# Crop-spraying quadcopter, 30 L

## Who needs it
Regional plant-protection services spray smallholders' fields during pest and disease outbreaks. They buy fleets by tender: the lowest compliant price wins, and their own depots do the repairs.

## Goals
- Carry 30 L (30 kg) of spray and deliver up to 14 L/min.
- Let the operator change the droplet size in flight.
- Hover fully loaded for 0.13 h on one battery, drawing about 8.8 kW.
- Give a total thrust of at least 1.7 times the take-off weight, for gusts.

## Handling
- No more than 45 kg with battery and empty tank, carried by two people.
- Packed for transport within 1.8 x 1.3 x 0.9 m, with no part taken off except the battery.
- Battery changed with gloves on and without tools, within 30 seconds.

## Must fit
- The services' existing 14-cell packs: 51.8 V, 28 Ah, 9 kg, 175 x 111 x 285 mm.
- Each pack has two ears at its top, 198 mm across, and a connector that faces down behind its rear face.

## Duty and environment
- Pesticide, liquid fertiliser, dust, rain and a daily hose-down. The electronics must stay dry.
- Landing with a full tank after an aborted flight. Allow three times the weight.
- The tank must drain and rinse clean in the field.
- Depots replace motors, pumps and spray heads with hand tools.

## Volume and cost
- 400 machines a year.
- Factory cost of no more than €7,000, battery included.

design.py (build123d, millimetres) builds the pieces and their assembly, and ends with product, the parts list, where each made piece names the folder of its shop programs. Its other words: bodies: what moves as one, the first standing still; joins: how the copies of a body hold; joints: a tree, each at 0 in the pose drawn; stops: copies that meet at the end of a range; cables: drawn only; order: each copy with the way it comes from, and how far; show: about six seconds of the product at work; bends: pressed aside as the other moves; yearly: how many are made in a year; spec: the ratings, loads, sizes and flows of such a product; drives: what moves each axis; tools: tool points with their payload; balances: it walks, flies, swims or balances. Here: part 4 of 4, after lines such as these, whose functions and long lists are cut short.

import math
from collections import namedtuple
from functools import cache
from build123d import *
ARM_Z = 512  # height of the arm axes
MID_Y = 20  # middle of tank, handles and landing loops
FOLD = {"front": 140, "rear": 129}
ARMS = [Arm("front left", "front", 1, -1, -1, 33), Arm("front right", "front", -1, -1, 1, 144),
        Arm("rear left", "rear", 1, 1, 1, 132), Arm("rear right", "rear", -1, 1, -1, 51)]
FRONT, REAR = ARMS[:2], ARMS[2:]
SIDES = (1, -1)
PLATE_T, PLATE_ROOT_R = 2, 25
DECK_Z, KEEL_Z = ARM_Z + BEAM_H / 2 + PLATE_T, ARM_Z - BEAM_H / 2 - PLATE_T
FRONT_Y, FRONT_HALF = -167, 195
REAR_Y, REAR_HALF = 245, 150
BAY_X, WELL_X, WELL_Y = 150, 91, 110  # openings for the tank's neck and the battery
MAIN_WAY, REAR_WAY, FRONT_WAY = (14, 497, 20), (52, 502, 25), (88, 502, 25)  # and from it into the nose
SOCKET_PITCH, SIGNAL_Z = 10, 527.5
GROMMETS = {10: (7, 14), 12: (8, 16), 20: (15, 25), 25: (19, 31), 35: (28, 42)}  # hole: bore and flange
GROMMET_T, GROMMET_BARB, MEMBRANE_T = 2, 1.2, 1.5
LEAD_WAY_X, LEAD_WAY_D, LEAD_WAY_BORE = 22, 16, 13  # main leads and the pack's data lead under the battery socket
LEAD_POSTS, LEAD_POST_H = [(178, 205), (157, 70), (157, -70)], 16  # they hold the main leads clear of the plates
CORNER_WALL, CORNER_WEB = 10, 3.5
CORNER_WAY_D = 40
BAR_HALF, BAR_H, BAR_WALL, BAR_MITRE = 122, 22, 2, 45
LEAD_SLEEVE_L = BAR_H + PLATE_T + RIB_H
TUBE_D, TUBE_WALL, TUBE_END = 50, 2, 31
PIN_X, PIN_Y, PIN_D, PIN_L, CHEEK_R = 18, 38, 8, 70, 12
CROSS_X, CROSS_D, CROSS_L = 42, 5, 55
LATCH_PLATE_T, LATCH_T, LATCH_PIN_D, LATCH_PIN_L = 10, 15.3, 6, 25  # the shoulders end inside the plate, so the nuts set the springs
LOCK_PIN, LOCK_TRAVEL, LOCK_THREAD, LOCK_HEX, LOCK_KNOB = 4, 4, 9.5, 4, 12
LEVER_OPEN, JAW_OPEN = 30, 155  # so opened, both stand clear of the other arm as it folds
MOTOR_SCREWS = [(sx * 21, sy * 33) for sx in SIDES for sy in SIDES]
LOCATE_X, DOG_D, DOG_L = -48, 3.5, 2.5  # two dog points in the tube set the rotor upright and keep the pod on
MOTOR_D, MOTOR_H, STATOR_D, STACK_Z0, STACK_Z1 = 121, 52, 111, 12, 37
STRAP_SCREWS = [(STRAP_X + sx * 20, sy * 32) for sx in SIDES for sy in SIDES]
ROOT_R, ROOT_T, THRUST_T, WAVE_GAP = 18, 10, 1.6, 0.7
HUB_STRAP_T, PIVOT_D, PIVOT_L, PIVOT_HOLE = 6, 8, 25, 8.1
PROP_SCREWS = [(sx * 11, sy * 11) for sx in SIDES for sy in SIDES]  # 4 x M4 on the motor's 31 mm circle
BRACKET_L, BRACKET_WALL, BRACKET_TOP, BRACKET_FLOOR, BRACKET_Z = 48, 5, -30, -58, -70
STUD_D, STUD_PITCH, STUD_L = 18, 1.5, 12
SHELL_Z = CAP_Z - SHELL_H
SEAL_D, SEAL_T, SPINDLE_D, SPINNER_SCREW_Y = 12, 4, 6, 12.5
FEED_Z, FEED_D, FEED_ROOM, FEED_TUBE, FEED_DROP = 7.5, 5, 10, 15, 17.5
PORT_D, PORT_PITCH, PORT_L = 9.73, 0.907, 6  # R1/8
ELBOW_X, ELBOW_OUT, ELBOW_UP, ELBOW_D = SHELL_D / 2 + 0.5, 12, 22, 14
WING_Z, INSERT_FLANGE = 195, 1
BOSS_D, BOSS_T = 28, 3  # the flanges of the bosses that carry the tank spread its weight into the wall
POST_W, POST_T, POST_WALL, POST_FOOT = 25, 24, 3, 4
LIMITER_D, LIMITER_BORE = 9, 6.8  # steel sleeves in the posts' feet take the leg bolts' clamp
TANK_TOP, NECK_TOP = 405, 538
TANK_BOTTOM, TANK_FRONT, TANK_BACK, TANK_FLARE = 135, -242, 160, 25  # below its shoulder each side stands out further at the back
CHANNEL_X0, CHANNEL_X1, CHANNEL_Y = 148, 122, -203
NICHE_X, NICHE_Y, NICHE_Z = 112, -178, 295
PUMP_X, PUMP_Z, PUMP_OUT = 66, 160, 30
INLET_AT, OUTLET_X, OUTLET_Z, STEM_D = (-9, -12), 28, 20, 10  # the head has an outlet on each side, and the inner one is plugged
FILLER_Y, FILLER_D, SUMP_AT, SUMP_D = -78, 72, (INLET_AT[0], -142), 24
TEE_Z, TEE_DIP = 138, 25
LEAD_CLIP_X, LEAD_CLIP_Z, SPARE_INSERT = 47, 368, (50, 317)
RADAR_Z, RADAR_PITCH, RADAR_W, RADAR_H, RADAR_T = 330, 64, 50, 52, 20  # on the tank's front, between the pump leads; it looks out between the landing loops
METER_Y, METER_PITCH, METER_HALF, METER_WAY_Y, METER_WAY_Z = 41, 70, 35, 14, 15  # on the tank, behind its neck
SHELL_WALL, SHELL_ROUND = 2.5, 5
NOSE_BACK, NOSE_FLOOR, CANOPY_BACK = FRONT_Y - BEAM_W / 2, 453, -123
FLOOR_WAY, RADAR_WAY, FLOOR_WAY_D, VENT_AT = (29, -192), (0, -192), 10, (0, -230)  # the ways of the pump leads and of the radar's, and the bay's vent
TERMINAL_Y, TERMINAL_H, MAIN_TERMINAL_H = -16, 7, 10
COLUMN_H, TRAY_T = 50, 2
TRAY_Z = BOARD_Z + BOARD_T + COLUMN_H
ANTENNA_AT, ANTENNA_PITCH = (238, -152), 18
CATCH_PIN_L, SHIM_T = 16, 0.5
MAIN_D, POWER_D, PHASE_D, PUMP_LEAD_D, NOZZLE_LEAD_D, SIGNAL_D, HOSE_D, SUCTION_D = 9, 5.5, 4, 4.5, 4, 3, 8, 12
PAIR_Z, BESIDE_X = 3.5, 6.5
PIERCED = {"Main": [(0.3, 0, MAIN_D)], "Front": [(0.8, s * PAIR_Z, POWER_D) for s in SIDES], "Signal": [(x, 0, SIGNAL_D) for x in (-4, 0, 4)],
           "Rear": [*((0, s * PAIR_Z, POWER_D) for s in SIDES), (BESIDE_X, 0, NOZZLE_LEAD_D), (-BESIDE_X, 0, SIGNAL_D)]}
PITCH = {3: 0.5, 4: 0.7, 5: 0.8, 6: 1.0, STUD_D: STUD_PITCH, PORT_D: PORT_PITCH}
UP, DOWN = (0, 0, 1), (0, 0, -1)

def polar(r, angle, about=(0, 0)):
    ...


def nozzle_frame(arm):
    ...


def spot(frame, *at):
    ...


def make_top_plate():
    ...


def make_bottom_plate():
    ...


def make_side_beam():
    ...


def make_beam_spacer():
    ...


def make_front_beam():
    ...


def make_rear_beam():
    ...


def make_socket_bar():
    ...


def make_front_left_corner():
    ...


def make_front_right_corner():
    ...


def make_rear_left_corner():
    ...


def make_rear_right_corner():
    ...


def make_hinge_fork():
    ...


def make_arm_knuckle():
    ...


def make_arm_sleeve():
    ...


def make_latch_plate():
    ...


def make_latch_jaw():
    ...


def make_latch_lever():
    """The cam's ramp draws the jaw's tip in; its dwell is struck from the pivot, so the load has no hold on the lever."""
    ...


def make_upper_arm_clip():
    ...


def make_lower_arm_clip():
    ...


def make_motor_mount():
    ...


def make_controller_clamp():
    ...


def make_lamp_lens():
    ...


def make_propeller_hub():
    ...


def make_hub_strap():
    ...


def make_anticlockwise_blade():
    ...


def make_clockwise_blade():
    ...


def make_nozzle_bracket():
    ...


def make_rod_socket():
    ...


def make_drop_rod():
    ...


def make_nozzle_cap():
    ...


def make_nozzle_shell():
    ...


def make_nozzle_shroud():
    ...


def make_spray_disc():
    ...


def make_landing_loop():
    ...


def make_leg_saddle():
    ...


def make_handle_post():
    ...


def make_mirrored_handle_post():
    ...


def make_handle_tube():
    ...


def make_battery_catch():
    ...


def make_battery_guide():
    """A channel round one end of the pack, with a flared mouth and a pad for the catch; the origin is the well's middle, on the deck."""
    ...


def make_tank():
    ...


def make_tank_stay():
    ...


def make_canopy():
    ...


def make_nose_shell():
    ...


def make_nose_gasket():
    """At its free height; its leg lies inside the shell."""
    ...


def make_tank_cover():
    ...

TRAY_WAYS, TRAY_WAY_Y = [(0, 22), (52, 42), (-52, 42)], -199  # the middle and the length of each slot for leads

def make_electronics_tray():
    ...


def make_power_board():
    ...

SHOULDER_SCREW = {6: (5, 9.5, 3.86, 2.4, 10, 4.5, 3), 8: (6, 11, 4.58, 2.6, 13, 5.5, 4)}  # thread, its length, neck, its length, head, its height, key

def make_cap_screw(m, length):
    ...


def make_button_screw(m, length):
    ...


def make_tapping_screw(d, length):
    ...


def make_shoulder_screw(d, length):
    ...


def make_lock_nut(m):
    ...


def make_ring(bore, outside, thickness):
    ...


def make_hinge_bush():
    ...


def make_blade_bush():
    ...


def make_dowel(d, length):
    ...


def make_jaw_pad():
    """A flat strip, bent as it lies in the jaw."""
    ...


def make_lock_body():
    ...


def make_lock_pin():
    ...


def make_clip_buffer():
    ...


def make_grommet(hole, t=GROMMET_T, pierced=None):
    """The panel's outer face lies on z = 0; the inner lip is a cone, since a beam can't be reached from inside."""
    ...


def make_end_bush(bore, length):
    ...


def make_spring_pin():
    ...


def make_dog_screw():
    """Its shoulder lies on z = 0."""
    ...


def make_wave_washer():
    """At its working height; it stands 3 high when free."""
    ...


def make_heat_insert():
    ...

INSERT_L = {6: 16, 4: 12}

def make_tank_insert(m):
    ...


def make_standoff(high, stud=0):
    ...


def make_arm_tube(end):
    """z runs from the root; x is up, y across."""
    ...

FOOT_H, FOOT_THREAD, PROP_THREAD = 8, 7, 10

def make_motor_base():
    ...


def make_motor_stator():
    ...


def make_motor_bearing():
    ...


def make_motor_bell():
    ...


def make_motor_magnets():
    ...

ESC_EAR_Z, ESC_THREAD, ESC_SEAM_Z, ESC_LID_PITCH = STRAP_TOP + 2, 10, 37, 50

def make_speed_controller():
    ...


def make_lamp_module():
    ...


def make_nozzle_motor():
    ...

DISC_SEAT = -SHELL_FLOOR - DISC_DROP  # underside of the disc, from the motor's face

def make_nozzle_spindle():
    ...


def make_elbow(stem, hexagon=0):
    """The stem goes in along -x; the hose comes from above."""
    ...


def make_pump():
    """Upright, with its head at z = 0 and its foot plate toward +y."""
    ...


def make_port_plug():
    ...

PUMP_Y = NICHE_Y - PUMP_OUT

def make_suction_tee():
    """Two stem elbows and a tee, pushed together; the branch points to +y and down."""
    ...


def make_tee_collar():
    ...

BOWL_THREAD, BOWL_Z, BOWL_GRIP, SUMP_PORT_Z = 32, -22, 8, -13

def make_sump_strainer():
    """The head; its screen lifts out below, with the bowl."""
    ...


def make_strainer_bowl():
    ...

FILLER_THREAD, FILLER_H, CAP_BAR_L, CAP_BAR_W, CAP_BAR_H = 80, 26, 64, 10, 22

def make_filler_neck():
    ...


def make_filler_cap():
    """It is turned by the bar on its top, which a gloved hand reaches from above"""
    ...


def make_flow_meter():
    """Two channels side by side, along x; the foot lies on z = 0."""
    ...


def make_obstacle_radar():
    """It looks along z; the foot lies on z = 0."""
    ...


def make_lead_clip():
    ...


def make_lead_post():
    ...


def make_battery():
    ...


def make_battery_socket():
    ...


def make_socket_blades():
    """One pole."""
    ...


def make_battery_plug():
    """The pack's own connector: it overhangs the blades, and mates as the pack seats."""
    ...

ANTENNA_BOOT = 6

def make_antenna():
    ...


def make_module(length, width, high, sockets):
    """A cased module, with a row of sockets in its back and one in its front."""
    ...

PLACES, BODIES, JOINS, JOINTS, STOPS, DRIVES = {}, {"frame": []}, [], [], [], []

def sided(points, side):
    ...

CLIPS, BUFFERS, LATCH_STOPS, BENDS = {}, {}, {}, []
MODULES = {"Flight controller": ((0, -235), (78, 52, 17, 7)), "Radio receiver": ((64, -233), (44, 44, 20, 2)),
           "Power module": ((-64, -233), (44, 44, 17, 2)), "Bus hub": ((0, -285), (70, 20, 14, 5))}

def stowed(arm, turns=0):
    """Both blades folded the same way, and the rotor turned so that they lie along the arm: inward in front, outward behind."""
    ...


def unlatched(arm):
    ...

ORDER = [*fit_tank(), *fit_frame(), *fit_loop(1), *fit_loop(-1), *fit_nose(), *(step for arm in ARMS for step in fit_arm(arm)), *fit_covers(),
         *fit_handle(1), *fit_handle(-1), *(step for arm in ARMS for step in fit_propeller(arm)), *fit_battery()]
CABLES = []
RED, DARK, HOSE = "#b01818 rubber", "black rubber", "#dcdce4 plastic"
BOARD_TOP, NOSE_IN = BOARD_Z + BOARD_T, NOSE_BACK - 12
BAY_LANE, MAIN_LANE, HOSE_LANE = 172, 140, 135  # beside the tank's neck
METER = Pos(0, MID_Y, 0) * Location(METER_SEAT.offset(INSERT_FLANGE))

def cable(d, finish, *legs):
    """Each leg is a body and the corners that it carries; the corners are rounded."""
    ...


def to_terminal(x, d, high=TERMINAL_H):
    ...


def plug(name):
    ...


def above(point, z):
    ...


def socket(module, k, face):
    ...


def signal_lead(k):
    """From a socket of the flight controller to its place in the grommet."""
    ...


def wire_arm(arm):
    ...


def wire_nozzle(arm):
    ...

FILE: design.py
def wire_side(side):
    finish, (x, z, _) = RED if side > 0 else DARK, MAIN_WAY
    y, low, out = FRONT_Y + 8.5, KEEL_Z + PLATE_T + LEAD_POST_H, LEAD_WAY_X + 1.7
    (back_x, back_y), (lane, first), (_, last) = LEAD_POSTS
    cable(MAIN_D, finish, ("frame", sided([(out, REAR_Y, DECK_Z + BAR_H), (out, REAR_Y, low + 8), (BAY_X - 10, REAR_Y, low + 2), (back_x, REAR_Y, low), (back_x, back_y - 15, low), (lane, first + 20, low),
                                           (lane, last - 12, low), (MAIN_LANE - 2, y + 34, z + 2), (MAIN_LANE - 2, y - 4, z + 1), (80, y, z - 8), (x, y, z), (x, NOSE_IN - 8, z), *to_terminal(x, MAIN_D, MAIN_TERMINAL_H)], side)))
    x, y, lead = ANTENNA_AT[0], FRONT_Y - 5, signal_lead(3)
    cable(SIGNAL_D, DARK, ("frame", sided([(*ANTENNA_AT, DECK_Z - ANTENNA_BOOT), (*ANTENNA_AT, SIGNAL_Z), (x - 28, y, SIGNAL_Z), (lead[-1][0], y, SIGNAL_Z), *lead[::-1]], side)))
    x, clip_y, rise = side * LEAD_CLIP_X, MID_Y + CHANNEL_Y - INSERT_FLANGE - 3.5, plug("pump")[2] + 23
    pump = (side * PUMP_X + 12, MID_Y + PUMP_Y + 8)
    cable(PUMP_LEAD_D, DARK, ("frame", [(*pump, PUMP_Z + 99), (*pump, PUMP_Z + 115), (x, clip_y - 4, NICHE_Z + 20), (x, clip_y, LEAD_CLIP_Z - 20), (x, clip_y, LEAD_CLIP_Z + 20),
                                        *sided([(*FLOOR_WAY, NOSE_FLOOR - 15), (*FLOOR_WAY, rise), above(plug("pump"), rise), plug("pump")], side)]))

def wire_middle():
    x, z, lane, high = REAR_WAY[0] - BESIDE_X, REAR_WAY[1], BAY_LANE - 8, ARM_Z - 2
    ahead = [(lane, 60, high), (lane, FRONT_Y + 9, high), (BAY_LANE - 30, FRONT_Y + 9, high), (x, FRONT_Y + 9, high), (x, FRONT_Y - 5, z)]
    top = spot(METER, 0, 0, 2 * METER_WAY_Z)
    cable(SIGNAL_D, DARK, ("frame", [top, spot(METER, 0, 0, 60), (lane - 40, 75, high), (lane, 75, high), *ahead, (x, NOSE_IN + 3, z), above(plug("meter"), z), plug("meter")]))
    under, end, turn = LEAD_WAY_X - 4.6, socket("Power module", -0.5, 1), NOSE_IN - 2
    cable(SIGNAL_D, DARK, ("frame", [*sided([(under, REAR_Y, DECK_Z + BAR_H), (under, REAR_Y, z - 14), (BAY_X - 20, REAR_Y - 8, z - 12), (lane, REAR_Y - 8, z - 12), (lane, REAR_Y - 50, high), *ahead,
                                            (x, turn, z), (x, turn, SIGNAL_Z)], -1), (end[0], turn, SIGNAL_Z), end]))
    end = socket("Power module", 0.5, 1)
    cable(SIGNAL_D, DARK, ("frame", [plug("module"), above(plug("module"), SIGNAL_Z), (end[0], plug("module")[1], SIGNAL_Z), end]))
    cable(SIGNAL_D, DARK, ("frame", [plug("signals"), above(plug("signals"), SIGNAL_Z), socket("Flight controller", 0, 1)]))
    cable(SIGNAL_D, DARK, ("frame", [socket("Flight controller", 0, -1), socket("Bus hub", 0, 1)]))
    # The radar's lead rises behind the board, through the tray, and crosses over the flight controller to the hub.
    end, rise_y, over = socket("Bus hub", 1, 1), TRAY_WAY_Y + 3.5, SIGNAL_Z + 22.5
    cable(SIGNAL_D, DARK, ("frame", [(*RADAR_WAY, RADAR_Z + RADAR_H / 2), (*RADAR_WAY, BOARD_TOP + 4), (0, rise_y, TRAY_Z), (0, rise_y, over),
                                     (end[0], end[1] + 13, over), (end[0], end[1] + 13, SIGNAL_Z), end]))
    for module, k in (("Radio receiver", 1), ("Power module", -1)):
        a, b = socket(module, -k / 2, -1), socket("Flight controller", 3 * k, -1)
        cable(SIGNAL_D, DARK, ("frame", [a, (a[0], -271, SIGNAL_Z), (b[0], -271, SIGNAL_Z), b]))
    tee, low = Vector(INLET_AT[0], MID_Y + PUMP_Y + INLET_AT[1], TEE_Z), TANK_BOTTOM + SUMP_PORT_Z
    dip = Vector(0, *polar(1, -TEE_DIP))
    cable(SUCTION_D, "black plastic", ("frame", [(SUMP_AT[0], MID_Y + SUMP_AT[1] - 31, low), tee + dip * ((low - TEE_Z) / dip.Z), tee + dip * 22]))


for each in ARMS:
    wire_arm(each)
    if each.end == "rear":
        wire_nozzle(each)
        wire_side(each.sx)
wire_middle()


def copies(piece, shape):
    return [at * shape for at in PLACES[piece]]


if __name__ == "__main__":
    assembly = Compound(children=[
        *copies("Top plate", make_top_plate()),  # Top plate
        *copies("Bottom plate", make_bottom_plate()),  # Bottom plate
        *copies("Side beam", make_side_beam()),  # Side beam
        *copies("Front beam", make_front_beam()),  # Front beam
        *copies("Rear beam", make_rear_beam()),  # Rear beam
        *copies("Socket bar", make_socket_bar()),  # Socket bar
        *copies("Front left corner", make_front_left_corner()),  # Front left corner
        *copies("Front right corner", make_front_right_corner()),  # Front right corner
        *copies("Rear left corner", make_rear_left_corner()),  # Rear left corner
        *copies("Rear right corner", make_rear_right_corner()),  # Rear right corner
        *copies("Hinge fork", make_hinge_fork()),  # Hinge fork
        *copies("Arm knuckle", make_arm_knuckle()),  # Arm knuckle
        *copies("Arm sleeve", make_arm_sleeve()),  # Arm sleeve
        *copies("Latch plate", make_latch_plate()),  # Latch plate
        *copies("Latch jaw", make_latch_jaw()),  # Latch jaw
        *copies("Latch lever", make_latch_lever()),  # Latch lever
        *copies("Upper arm clip", make_upper_arm_clip()),  # Upper arm clip
        *copies("Lower arm clip", make_lower_arm_clip()),  # Lower arm clip
        *copies("Motor mount", make_motor_mount()),  # Motor mount
        *copies("Controller clamp", make_controller_clamp()),  # Controller clamp
        *copies("Lamp lens", make_lamp_lens()),  # Lamp lens
        *copies("Propeller hub", make_propeller_hub()),  # Propeller hub
        *copies("Hub strap", make_hub_strap()),  # Hub strap
        *copies("Anticlockwise blade", make_anticlockwise_blade()),  # Anticlockwise blade
        *copies("Clockwise blade", make_clockwise_blade()),  # Clockwise blade
        *copies("Nozzle bracket", make_nozzle_bracket()),  # Nozzle bracket
        *copies("Rod socket", make_rod_socket()),  # Rod socket
        *copies("Drop rod", make_drop_rod()),  # Drop rod
        *copies("Nozzle cap", make_nozzle_cap()),  # Nozzle cap
        *copies("Nozzle shell", make_nozzle_shell()),  # Nozzle shell
        *copies("Nozzle shroud", make_nozzle_shroud()),  # Nozzle shroud
        *copies("Spray disc", make_spray_disc()),  # Spray disc
        *copies("Landing loop", make_landing_loop()),  # Landing loop
        *copies("Leg saddle", make_leg_saddle()),  # Leg saddle
        *copies("Handle post", make_handle_post()),  # Handle post
        *copies("Mirrored handle post", make_mirrored_handle_post()),  # Mirrored handle post
        *copies("Handle tube", make_handle_tube()),  # Handle tube
        *copies("Battery catch", make_battery_catch()),  # Battery catch
        *copies("Battery guide", make_battery_guide()),  # Battery guide
        *copies("Tank stay", make_tank_stay()),  # Tank stay
        *copies("Beam spacer", make_beam_spacer()),  # Beam spacer
        *copies("Tank", make_tank()),  # Tank
        *copies("Canopy", make_canopy()),  # Canopy
        *copies("Nose shell", make_nose_shell()),  # Nose shell
        *copies("Tank cover", make_tank_cover()),  # Tank cover
        *copies("Electronics tray", make_electronics_tray()),  # Electronics tray
        *copies("Power board", make_power_board()),  # Power board
        *copies("Front arm tube", make_arm_tube("front")),  # Front arm tube
        *copies("Rear arm tube", make_arm_tube("rear")),  # Rear arm tube
        *copies("Motor base", make_motor_base()),  # Motor base
        *copies("Motor stator", make_motor_stator()),  # Motor stator
        *copies("Motor bearing", make_motor_bearing()),  # Motor bearing
        *copies("Motor bell", make_motor_bell()),  # Motor bell
        *copies("Motor magnets", make_motor_magnets()),  # Motor magnets
        *copies("Speed controller", make_speed_controller()),  # Speed controller
        *copies("Lamp module", make_lamp_module()),  # Lamp module
        *copies("Nozzle motor", make_nozzle_motor()),  # Nozzle motor
        *copies("Nozzle spindle", make_nozzle_spindle()),  # Nozzle spindle
        *copies("Spindle seal", make_ring(SPINDLE_D, SEAL_D, SEAL_T)),  # Spindle seal
        *copies("Nozzle elbow", make_elbow(PORT_D, 12)),  # Nozzle elbow
        *copies("Pump", make_pump()),  # Pump
        *copies("Pump elbow", make_elbow(STEM_D)),  # Pump elbow
        *copies("Port plug", make_port_plug()),  # Port plug
        *copies("Suction tee", make_suction_tee()),  # Suction tee
        *copies("Tee collar", make_tee_collar()),  # Tee collar
        *copies("Sump strainer", make_sump_strainer()),  # Sump strainer
        *copies("Strainer bowl", make_strainer_bowl()),  # Strainer bowl
        *copies("Filler neck", make_filler_neck()),  # Filler neck
        *copies("Filler cap", make_filler_cap()),  # Filler cap
        *copies("Flow meter", make_flow_meter()),  # Flow meter
        *copies("Obstacle radar", make_obstacle_radar()),  # Obstacle radar
        *copies("Lead clip", make_lead_clip()),  # Lead clip
        *copies("Lead post", make_lead_post()),  # Lead post
        *copies("Battery", make_battery()),  # Battery
        *copies("Battery socket", make_battery_socket()),  # Battery socket
        *copies("Socket blades", make_socket_blades()),  # Socket blades
        *copies("Battery plug", make_battery_plug()),  # Battery plug
        *copies("Antenna", make_antenna()),  # Antenna
        *copies("Flight controller", make_module(*MODULES["Flight controller"][1])),  # Flight controller
        *copies("Radio receiver", make_module(*MODULES["Radio receiver"][1])),  # Radio receiver
        *copies("Power module", make_module(*MODULES["Power module"][1])),  # Power module
        *copies("Bus hub", make_module(*MODULES["Bus hub"][1])),  # Bus hub
        *copies("Wing insert", make_tank_insert(6)),  # Wing insert
        *copies("Wall insert", make_tank_insert(4)),  # Wall insert
        *copies("Board column", make_standoff(COLUMN_H, 6)),  # Board column
        *copies("Standoff 20", make_standoff(20)),  # Standoff 20
        *copies("Standoff 30", make_standoff(30)),  # Standoff 30
        *copies("Standoff 50", make_standoff(50)),  # Standoff 50
        *copies("Grommet 12", make_grommet(12)),  # Grommet 12
        *copies("Grommet 35", make_grommet(35)),  # Grommet 35
        *copies("Main lead seal", make_grommet(20, pierced=PIERCED["Main"])),  # Main lead seal
        *copies("Rear lead seal", make_grommet(25, pierced=PIERCED["Rear"])),  # Rear lead seal
        *copies("Front lead seal", make_grommet(25, pierced=PIERCED["Front"])),  # Front lead seal
        *copies("Signal lead seal", make_grommet(20, pierced=PIERCED["Signal"])),  # Signal lead seal
        *copies("Pump lead seal", make_grommet(FLOOR_WAY_D, SHELL_WALL, [(0, 0, PUMP_LEAD_D)])),  # Pump lead seal
        *copies("Radar lead seal", make_grommet(FLOOR_WAY_D, SHELL_WALL, [(0, 0, SIGNAL_D)])),  # Radar lead seal
        *copies("Vent plug", make_grommet(FLOOR_WAY_D, SHELL_WALL, [])),  # Vent plug
        *copies("Nose gasket", make_nose_gasket()),  # Nose gasket
        *copies("Lead sleeve", make_ring(LEAD_WAY_BORE, LEAD_WAY_D + 0.3, LEAD_SLEEVE_L)),  # Lead sleeve
        *copies("Tube grommet", make_end_bush(TUBE_D - 2 * TUBE_WALL, 8)),  # Tube grommet
        *copies("Corner bush", make_end_bush(CORNER_WAY_D, CORNER_WALL + 2)),  # Corner bush
        *copies("Catch shim", make_ring(6.1, 12, SHIM_T)),  # Catch shim
        *copies("Board insert", make_heat_insert()),  # Board insert
        *copies("Hinge bush", make_hinge_bush()),  # Hinge bush
        *copies("Cross pin", make_dowel(CROSS_D, CROSS_L)),  # Cross pin
        *copies("Spring pin", make_spring_pin()),  # Spring pin
        *copies("Rubber pad", make_jaw_pad()),  # Rubber pad
        *copies("Lock body", make_lock_body()),  # Lock body
        *copies("Lock pin", make_lock_pin()),  # Lock pin
        *copies("Post sleeve", make_ring(LIMITER_BORE, LIMITER_D, POST_FOOT)),  # Post sleeve
        *copies("Clip buffer", make_clip_buffer()),  # Clip buffer
        *copies("Hinge pin", make_shoulder_screw(PIN_D, PIN_L)),  # Hinge pin
        *copies("Latch pivot", make_shoulder_screw(LATCH_PIN_D, LATCH_PIN_L)),  # Latch pivot
        *copies("Blade pivot", make_shoulder_screw(PIVOT_D, PIVOT_L)),  # Blade pivot
        *copies("Catch pivot", make_shoulder_screw(LATCH_PIN_D, CATCH_PIN_L)),  # Catch pivot
        *copies("Washer", make_ring(6.4, 12, THRUST_T)),  # Washer
        *copies("Blade washer", make_ring(8.4, 16, THRUST_T)),  # Blade washer
        *copies("Blade bush", make_blade_bush()),  # Blade bush
        *copies("Blade spring", make_wave_washer()),  # Blade spring
        *copies("Latch spring", make_ring(6.4, 12, 0.5)),  # Latch spring
        *copies("Hinge nut", make_lock_nut(6)),  # Hinge nut
        *copies("Leg nut", make_lock_nut(6)),  # Leg nut
        *copies("Mount nut", make_lock_nut(5)),  # Mount nut
        *copies("Disc nut", make_lock_nut(4)),  # Disc nut
        *copies("Plate screw, thread lock", make_button_screw(5, 10)),  # Plate screw, thread lock
        *copies("Bar screw, thread lock", make_button_screw(5, 12)),  # Bar screw, thread lock
        *copies("Clip screw", make_button_screw(4, 10)),  # Clip screw
        *copies("Clip bolt, thread lock", make_cap_screw(5, 30)),  # Clip bolt, thread lock
        *copies("Tie screw, thread lock", make_button_screw(5, 8)),  # Tie screw, thread lock
        *copies("Guide screw", make_tapping_screw(4.2, 13)),  # Guide screw
        *copies("Antenna screw, nylon patch", make_button_screw(3, 8)),  # Antenna screw, nylon patch
        *copies("Tray screw, thread lock", make_button_screw(3, 8)),  # Tray screw, thread lock
        *copies("Unit screw, thread lock", make_button_screw(4, 12)),  # Unit screw, thread lock
        *copies("Shroud screw, thread lock", make_button_screw(3, 20)),  # Shroud screw, thread lock
        *copies("Nozzle screw, thread lock", make_button_screw(3, 8)),  # Nozzle screw, thread lock
        *copies("Fork screw, thread lock", make_cap_screw(5, 25)),  # Fork screw, thread lock
        *copies("Latch plate screw, thread lock", make_cap_screw(5, 20)),  # Latch plate screw, thread lock
        *copies("Mount screw", make_cap_screw(5, 25)),  # Mount screw
        *copies("Bracket screw", make_cap_screw(5, 30)),  # Bracket screw
        *copies("Locating screw, thread lock", make_dog_screw()),  # Locating screw, thread lock
        *copies("Motor screw, thread lock", make_cap_screw(4, 12)),  # Motor screw, thread lock
        *copies("Controller screw, thread lock", make_cap_screw(4, 16)),  # Controller screw, thread lock
        *copies("Propeller screw, thread lock", make_cap_screw(4, 45)),  # Propeller screw, thread lock
        *copies("Leg bolt", make_cap_screw(6, 130)),  # Leg bolt
        *copies("Wing screw, thread lock", make_cap_screw(6, 50)),  # Wing screw, thread lock
        *copies("Stay screw, thread lock", make_cap_screw(5, 70)),  # Stay screw, thread lock
        *copies("Foot screw, thread lock", make_button_screw(6, 16)),  # Foot screw, thread lock
        *copies("Shell screw", make_tapping_screw(4.2, 9.5)),  # Shell screw
        *copies("Nose screw, nylon patch", make_button_screw(4, 6)),  # Nose screw, nylon patch
        *copies("Lens screw, nylon patch", make_button_screw(3, 8)),  # Lens screw, nylon patch
        *copies("Canopy screw, nylon patch", make_button_screw(3, 8)),  # Canopy screw, nylon patch
    ])

AL6061, AL6063, AL5052, ACETAL = "aluminium 6061-T6", "aluminium 6063-T6", "aluminium 5052-H32", "acetal (POM)"
NYLON = "PA6-GF30"
BLACK, STAINLESS, BLADE_GREY = "black anodised", "stainless steel", "#6f84a3 plastic"
MOTOR = "brushless outrunner motor 11125, 70 KV, 14 cells, sensorless, with two sealed 6001 bearings"
SPINNER = "brushless motor 35 x 26 with built-in driver, 44 to 61 V 520 W, potted, IP67"
TEE = "push-in tee 12 mm with two stem elbows"
LOCK = "index plunger M6, pin 4, travel 4, no rest position, stainless"
SOCKET = "spark-free blade battery connector 60 V 500 A, with data contacts"
PACK = "lithium polymer battery 14 cells 51.8 V 28 Ah 20 C, with protection board, thermistor, switch and a 500 A drop-in connector"


def thread(d, start, end, male=False, pitch=None):
    return {"male": male, "d": d, "pitch": pitch or PITCH[d], "from": list(start), "to": list(end)}


def made(name, material, finish, *threads):
    return {"folder": name.lower().replace(" ", "_"), "material": material, "finish": finish, **({"threads": list(threads)} if threads else {})}


def unit(name, material, finish, grams, *threads):
    return {"bought": name, "material": material, "finish": finish, "grams": grams, **({"threads": list(threads)} if threads else {})}


def shoulder_screw(d, length, grade="stainless", material="stainless steel 304"):
    m, long, _, relief, head, high, _ = SHOULDER_SCREW[d]
    grams = round(0.0062 * (d**2 * length + m**2 * long + head**2 * high), 1)
    return unit(f"shoulder screw {d} x {length}, M{m}, {grade}", material, "steel", grams, thread(m, (0, 0, -relief), (0, 0, -long), True))


def grommet(hole, grams):
    return unit(f"push-in rubber grommet for a {hole} mm hole, {hole} x {GROMMETS[hole][0]}, {GROMMET_T} mm panel", "rubber", "black rubber", grams)


def membrane(hole, grams):
    return unit(f"push-in membrane grommet for a {hole} mm hole, IP67, pierced for its leads", "rubber EPDM", "black rubber", grams)


def standoff(high):
    return unit(f"threaded pillar M3 x {high}, tapped at both ends, nickel-plated brass", "brass", "nickel", high / 5, thread(3, (0, 0, 0), (0, 0, 8)), thread(3, (0, 0, high), (0, 0, high - 8)))


def every(arms, setting):
    return {joint: value for arm in arms for joint, value in setting(arm).items()}


SHOW_TURNS = 4
THRUST = 340  # N, of one rotor at full throttle

product = {
    "name": "Agricultural spraying quadcopter drone, 30 L",
    "yearly": 400,
    "pieces": {
        "Top plate": made("Top plate", AL6061, BLACK),
        "Bottom plate": made("Bottom plate", AL6061, BLACK),
        "Side beam": made("Side beam", AL6061, BLACK),
        "Front beam": made("Front beam", AL6061, BLACK),
        "Rear beam": made("Rear beam", AL6061, BLACK),
        "Socket bar": made("Socket bar", AL6063, BLACK),
        "Front left corner": made("Front left corner", AL6061, BLACK),
        "Front right corner": made("Front right corner", AL6061, BLACK),
        "Rear left corner": made("Rear left corner", AL6061, BLACK),
        "Rear right corner": made("Rear right corner", AL6061, BLACK),
        "Hinge fork": made("Hinge fork", AL6061, BLACK),
        "Arm knuckle": made("Arm knuckle", AL6061, BLACK),
        "Arm sleeve": made("Arm sleeve", AL6061, BLACK),
        "Latch plate": made("Latch plate", AL6061, BLACK),
        "Latch jaw": made("Latch jaw", AL6061, BLACK),
        "Latch lever": made("Latch lever", AL6061, BLACK),
        "Upper arm clip": made("Upper arm clip", ACETAL, "black plastic"),
        "Lower arm clip": made("Lower arm clip", ACETAL, "black plastic"),
        "Motor mount": made("Motor mount", AL6061, BLACK),
        "Controller clamp": made("Controller clamp", AL6061, BLACK),
        "Lamp lens": made("Lamp lens", "PC", "clear"),
        "Propeller hub": made("Propeller hub", AL6061, BLACK),
        "Hub strap": made("Hub strap", AL6061, BLACK),
        "Anticlockwise blade": made("Anticlockwise blade", NYLON, BLADE_GREY),
        "Clockwise blade": made("Clockwise blade", NYLON, BLADE_GREY),
        "Nozzle bracket": made("Nozzle bracket", AL6061, BLACK, thread(STUD_D, (0, 0, BRACKET_Z), (0, 0, BRACKET_FLOOR))),
        "Rod socket": made("Rod socket", AL6061, BLACK, thread(STUD_D, (0, 0, 2.5), (0, 0, STUD_L), True)),
        "Drop rod": made("Drop rod", AL6061, BLACK),
        "Nozzle cap": made("Nozzle cap", AL6061, BLACK),
        "Nozzle shell": made("Nozzle shell", AL6061, "grey anodised"),
        "Nozzle shroud": made("Nozzle shroud", NYLON, "black plastic"),
        "Spray disc": made("Spray disc", NYLON, "black plastic"),
        "Landing loop": made("Landing loop", AL6061, "black paint"),
        "Leg saddle": made("Leg saddle", AL6061, BLACK),
        "Handle post": made("Handle post", NYLON, "black plastic"),
        "Mirrored handle post": made("Mirrored handle post", NYLON, "black plastic"),
        "Handle tube": made("Handle tube", AL6061, BLACK),
        "Battery catch": made("Battery catch", ACETAL, "black plastic"),
        "Battery guide": made("Battery guide", NYLON, "black plastic"),
        "Tank stay": made("Tank stay", AL6061, BLACK),
        "Beam spacer": made("Beam spacer", AL6061, BLACK),
        "Tank": made("Tank", "HDPE", "#e9e7ee plastic"),
        "Canopy": made("Canopy", "ASA", "#19b9f2 plastic"),
        "Nose shell": made("Nose shell", NYLON, "black plastic"),
        "Tank cover": made("Tank cover", "ASA", "#2c3038 plastic"),
        "Electronics tray": made("Electronics tray", AL5052, BLACK),
        "Power board": made("Power board", "FR4", "green"),
        "Front arm tube": unit("carbon fibre tube 50 x 46 x 699, drilled", "carbon fibre composite", "#15161a plastic", 330),
        "Rear arm tube": unit("carbon fibre tube 50 x 46 x 660, drilled", "carbon fibre composite", "#15161a plastic", 315),
        "Motor base": unit(MOTOR, "aluminium 7075", BLACK, 140, *(thread(4, (x, y, 0), (x, y, FOOT_THREAD)) for x, y in MOTOR_SCREWS)),
        "Motor stator": unit(MOTOR, "copper on silicon steel", "copper", 750),
        "Motor bearing": unit(MOTOR, "bearing steel 100Cr6", "steel", 22),
        "Motor bell": unit(MOTOR, "aluminium and steel", BLACK, 290, *(thread(4, (x, y, MOTOR_H), (x, y, MOTOR_H - PROP_THREAD)) for x, y in PROP_SCREWS)),
        "Motor magnets": unit(MOTOR, "neodymium", "nickel", 146),
        "Speed controller": unit("brushless speed controller, field oriented, 14 cells, 80 A, 150 A peak, potted, IPX7", "aluminium", BLACK, 330,
                                 *(thread(4, (x, y, ESC_EAR_Z), (x, y, ESC_EAR_Z + ESC_THREAD)) for x, y in STRAP_SCREWS)),
        "Lamp module": unit("LED lamp module 12 V 3 W with reflector", "aluminium", "chrome", 12),
        "Nozzle motor": unit(SPINNER, "aluminium and steel", BLACK, 115, *(thread(3, (0, s * SPINNER_SCREW_Y, 0), (0, s * SPINNER_SCREW_Y, 5)) for s in SIDES)),
        "Nozzle spindle": unit(SPINNER, "stainless steel 420", "steel", 11, thread(4, (0, 0, DISC_SEAT + 0.5), (0, 0, DISC_SEAT - 6.5), True)),
        "Spindle seal": unit("shaft seal 6 x 12 x 4, FKM", "rubber FKM", "black rubber", 1),
        "Nozzle elbow": unit("push-in elbow R1/8, 8 mm tube, swivelling, stainless stud", "PBT and stainless steel", "black plastic", 12, thread(PORT_D, (-0.5, 0, 0), (-PORT_L, 0, 0), True)),
        "Pump": unit("brushless diaphragm pump 44 to 61 V 60 W, 8 L/min, with controller and push-in ports, IP67", "PA6-GF30", "black plastic", 600),
        "Pump elbow": unit("push-in stem elbow, 10 mm stem, 8 mm tube", "acetal (POM)", "black plastic", 6),
        "Port plug": unit("push-in plug 10 mm", "acetal (POM)", "black plastic", 1.5),
        "Suction tee": unit(TEE, "acetal (POM)", "black plastic", 35),
        "Tee collar": unit(TEE, "acetal (POM)", "#4a56c8 plastic", 2),
        "Sump strainer": unit("spin-weld tank outlet with a removable 50 mesh screen and a 12 mm push-in port", "HDPE", "black plastic", 18,
                              thread(BOWL_THREAD, (0, 0, BOWL_Z), (0, 0, BOWL_Z - BOWL_GRIP), True, 2)),
        "Strainer bowl": unit("screw-off strainer bowl and drain cap M32 x 2, with FKM seal", "PP", "black plastic", 6, thread(BOWL_THREAD, (0, 0, 0), (0, 0, -BOWL_GRIP), False, 2)),
        "Filler neck": unit("spin-weld tank neck 80 mm with fill screen", "HDPE", "white plastic", 50, thread(FILLER_THREAD, (0, 0, 8), (0, 0, FILLER_H), True, 4)),
        "Filler cap": unit("vented tank cap 80 mm with seal and grip bar", "PP", "black plastic", 50, thread(FILLER_THREAD, (0, 0, 0), (0, 0, -16), False, 4)),
        "Flow meter": unit("two-channel electromagnetic flow meter 12 to 60 V 1 W, with anti-drip valves and push-in ports", "PA6-GF30", "black plastic", 160),
        "Obstacle radar": unit("forward obstacle radar 77 GHz, 12 V 3 W, CAN, range 40 m, view 80 degrees wide, IP67", "PA6-GF30", "black plastic", 80),
        "Lead clip": unit("nylon P-clip 5 mm, 10 wide, M4", "PA6", "white plastic", 1),
        "Lead post": unit("nylon stand-off cable clamp 9 mm, 16 high, with an M4 brass insert", "PA6", "black plastic", 2.5, thread(4, (0, 0, 0), (0, 0, 9))),
        "Battery": unit(PACK, "lithium cells in a PC-ABS case", "#24262b plastic", 8900),
        "Battery socket": unit(SOCKET, "PBT-GF30 V0", "black plastic", 40),
        "Socket blades": unit(SOCKET, "copper", "gold", 17),
        "Battery plug": unit(PACK, "PC with copper contacts", "clear", 100),
        "Antenna": unit("helical GNSS antenna with receiver, 5 V", "ASA", "black plastic", 45, *(thread(3, (s * ANTENNA_PITCH / 2, 0, 0), (s * ANTENNA_PITCH / 2, 0, 7)) for s in SIDES)),
        "Flight controller": unit("flight controller module for spraying, with gyros and barometer, 5 V 5 W", "aluminium", "grey anodised", 90),
        "Radio receiver": unit("radio receiver module 2.4 GHz, 12 V 4 W", "ABS", "black plastic", 60),
        "Power module": unit("step-down power module, 14 cells to 12 V 5 A and 5 V 3 A", "aluminium", BLACK, 60),
        "Bus hub": unit("CAN bus hub module 12 V 1 W", "ABS", "black plastic", 30),
        "Wing insert": unit("spin-weld tank boss with a closed-end brass insert M6, flange 28 x 3", "HDPE", "white plastic", 6.5, thread(6, (0, 0, BOSS_T), (0, 0, 2 - INSERT_L[6]))),
        "Wall insert": unit("spin-weld tank boss with a closed-end brass insert M4", "HDPE", "white plastic", 2, thread(4, (0, 0, INSERT_FLANGE), (0, 0, 2 - INSERT_L[4]))),
        "Board column": unit("threaded pillar M3 x 50 with a 6 mm stud, nickel-plated brass", "brass", "nickel", 10, thread(3, (0, 0, 0), (0, 0, -6), True), thread(3, (0, 0, COLUMN_H), (0, 0, COLUMN_H - 8))),
        "Standoff 20": standoff(20),
        "Standoff 30": standoff(30),
        "Standoff 50": standoff(50),
        "Grommet 12": grommet(12, 0.95),
        "Grommet 35": grommet(35, 5.3),
        "Main lead seal": membrane(20, 2.2),
        "Rear lead seal": membrane(25, 3.3),
        "Front lead seal": membrane(25, 3.4),
        "Signal lead seal": membrane(20, 2.3),
        "Pump lead seal": membrane(FLOOR_WAY_D, 0.7),
        "Radar lead seal": membrane(FLOOR_WAY_D, 0.7),
        "Vent plug": unit("push-in breather vent with a PTFE membrane, for a 10 mm hole, IP67", "rubber EPDM", "black rubber", 0.7),
        "Nose gasket": unit("self-adhesive closed-cell EPDM foam seal, L section 4.5 x 8, bonded into a ring", "foam", "black rubber", 6),
        "Lead sleeve": unit("rubber cable sleeve 16 x 13 x 32", "rubber EPDM", "black rubber", 2.8),
        "Tube grommet": unit("rubber end bush for a tube of 46 mm bore", "rubber EPDM", "black rubber", 4),
        "Corner bush": unit("rubber end bush for a 40 mm bore, 12 long", "rubber EPDM", "black rubber", 4.5),
        "Catch shim": unit("shim ring 6 x 12 x 0.5, DIN 988, stainless", "stainless steel 304", STAINLESS, 0.3),
        "Board insert": {"bought": "INSERT M3x4"},
        "Hinge bush": unit("flanged plain bush 8 x 10 x 10, flange 15, plastic", "filled pa6 with solid lubricant", "dark grey plastic", 0.55),
        "Cross pin": {"bought": "ISO2338 5x55", "finish": STAINLESS},
        "Spring pin": unit("slotted spring pin ISO 8752 4 x 10, heavy duty, stainless", "stainless spring steel 301", STAINLESS, 0.6),
        "Rubber pad": unit("rubber strip 24 x 14 x 4, EPDM 70 Shore A", "rubber EPDM", "black rubber", 1.6),
        "Lock body": unit(LOCK, "stainless steel 303", STAINLESS, 3, thread(6, (0, 0, 0), (0, 0, -LOCK_THREAD), True)),
        "Lock pin": unit(LOCK, "stainless steel pin with a pa6 knob", "black plastic", 3),
        "Post sleeve": unit("split compression limiter for M6, 6.8 x 9 x 4, stainless", "stainless spring steel 301", STAINLESS, 0.85),
        "Clip buffer": unit("push-in stem buffer 10 x 6, for a 4 mm hole", "rubber EPDM", "black rubber", 0.3),
        "Hinge pin": shoulder_screw(PIN_D, PIN_L),
        "Latch pivot": shoulder_screw(LATCH_PIN_D, LATCH_PIN_L),
        "Blade pivot": shoulder_screw(PIVOT_D, PIVOT_L, "class 12.9, zinc flake, with thread lock", "alloy steel 42CrMo4"),
        "Catch pivot": shoulder_screw(LATCH_PIN_D, CATCH_PIN_L),
        "Washer": {"bought": "ISO7089 M6", "finish": STAINLESS},
        "Blade washer": {"bought": "NYLON M8"},
        "Blade bush": unit("solid bronze bush ISO 4379 8 x 14 x 10", "phosphor bronze", "bronze", 9),
        "Blade spring": unit("wave spring washer DIN137 B 8.4 x 15 x 0.8, for M8", "stainless spring steel 301", STAINLESS, 0.76),
        "Latch spring": {"bought": "DIN137 M6", "finish": STAINLESS},
        "Hinge nut": {"bought": "ISO7040 M6", "finish": STAINLESS},
        "Leg nut": {"bought": "ISO7040 M6", "finish": STAINLESS},
        "Mount nut": {"bought": "ISO7040 M5", "finish": STAINLESS},
        "Disc nut": {"bought": "ISO10511 M4", "finish": STAINLESS},
        "Plate screw, thread lock": {"bought": "ISO7380 M5x10", "finish": STAINLESS},
        "Bar screw, thread lock": {"bought": "ISO7380 M5x12", "finish": STAINLESS},
        "Clip screw": {"bought": "ISO7380 M4x10", "finish": STAINLESS},
        "Clip bolt, thread lock": {"bought": "ISO4762 M5x30", "finish": STAINLESS},
        "Tie screw, thread lock": {"bought": "ISO7380 M5x8", "finish": STAINLESS},
        "Guide screw": {"bought": "TAPPING 4.2x13", "finish": STAINLESS},
        "Antenna screw, nylon patch": {"bought": "ISO7380 M3x8", "finish": STAINLESS},
        "Tray screw, thread lock": {"bought": "ISO7380 M3x8", "finish": STAINLESS},
        "Unit screw, thread lock": {"bought": "ISO7380 M4x12", "finish": STAINLESS},
        "Shroud screw, thread lock": {"bought": "ISO7380 M3x20", "finish": STAINLESS},
        "Nozzle screw, thread lock": {"bought": "ISO7380 M3x8", "finish": STAINLESS},
        "Fork screw, thread lock": {"bought": "ISO4762 M5x25 class 12.9, zinc flake", "material": "alloy steel 42CrMo4", "finish": "steel"},  # tightened to 7.5 N m
        "Latch plate screw, thread lock": {"bought": "ISO4762 M5x20", "finish": STAINLESS},
        "Mount screw": {"bought": "ISO4762 M5x25", "finish": STAINLESS},
        "Bracket screw": {"bought": "ISO4762 M5x30", "finish": STAINLESS},
        "Locating screw, thread lock": unit("set screw with dog point ISO 4028 M5 x 6, stainless", "stainless steel 304", STAINLESS, 0.6, thread(5, (0, 0, 0), (0, 0, 6 - DOG_L), True)),
        "Motor screw, thread lock": {"bought": "ISO4762 M4x12", "finish": STAINLESS},
        "Controller screw, thread lock": {"bought": "ISO4762 M4x16", "finish": STAINLESS},
        "Propeller screw, thread lock": {"bought": "ISO4762 M4x45", "finish": STAINLESS},
        "Leg bolt": {"bought": "ISO4762 M6x130", "finish": STAINLESS},
        "Wing screw, thread lock": {"bought": "ISO4762 M6x50", "finish": STAINLESS},
        "Stay screw, thread lock": {"bought": "ISO4762 M5x70", "finish": STAINLESS},
        "Foot screw, thread lock": {"bought": "ISO7380 M6x16", "finish": STAINLESS},
        "Shell screw": {"bought": "TAPPING 4.2x9.5", "finish": STAINLESS},
        "Nose screw, nylon patch": {"bought": "ISO7380 M4x6", "finish": STAINLESS},
        "Lens screw, nylon patch": {"bought": "ISO7380 M3x8", "finish": STAINLESS},
        "Canopy screw, nylon patch": {"bought": "ISO7380 M3x8", "finish": STAINLESS},
    },
    "bodies": BODIES,
    "joins": JOINS,
    "joints": JOINTS,
    "stops": STOPS,
    "bends": BENDS,
    "drives": DRIVES,
    "cables": CABLES,
    "order": ORDER,
    "balances": True,
    "tools": [{"on": "Tank-1", "at": [0, 0, 290], "payload_kg": 30}],
    "show": [{"light": True, "seconds": 0.2},
             {"move": {**every(ARMS, lambda a: {f"{a.name} rotor": a.spin * 360 * SHOW_TURNS}), **every(REAR, lambda a: {f"{a.name} disc": 3600})}, "seconds": 2.6, "steady": True},
             {"move": every(ARMS, lambda a: stowed(a, SHOW_TURNS)), "seconds": 0.6}, {"move": {f"{a.name} lock": LOCK_TRAVEL for a in ARMS}, "seconds": 0.2},
             {"move": {f"{a.name} lever": LEVER_OPEN for a in ARMS}, "seconds": 0.2}, {"move": every(ARMS, unlatched), "seconds": 0.4},
             *({"move": {a.name: FOLD[a.end] for a in pair}, "seconds": 1} for pair in (FRONT, REAR))],
    "spec": {"grams": 39100, "volts": 51.8, "watts": 8800, "run_hours": 0.13,
             "loads": [{"on": f"Motor mount-{k}", "newtons": THRUST, "way": list(UP)} for k in (1, 3)],
             "flows": [{"of": "water", "bar": 0, "in": [0, MID_Y + FILLER_Y, NECK_TOP + 10], "out": [SUMP_AT[0], MID_Y + SUMP_AT[1] - 28, TANK_BOTTOM + SUMP_PORT_Z], "bore": 8},
                       {"of": "water", "bar": 0, "in": list(spot(nozzle_frame(REAR[0]), ELBOW_X + ELBOW_OUT, 0, SHELL_Z + FEED_Z + ELBOW_UP - 2)),
                        "out": list(spot(nozzle_frame(REAR[0]), FEED_TUBE / 2 - 1.1, 0, SHELL_Z - FEED_DROP + 1)), "bore": 1.5}]},
}
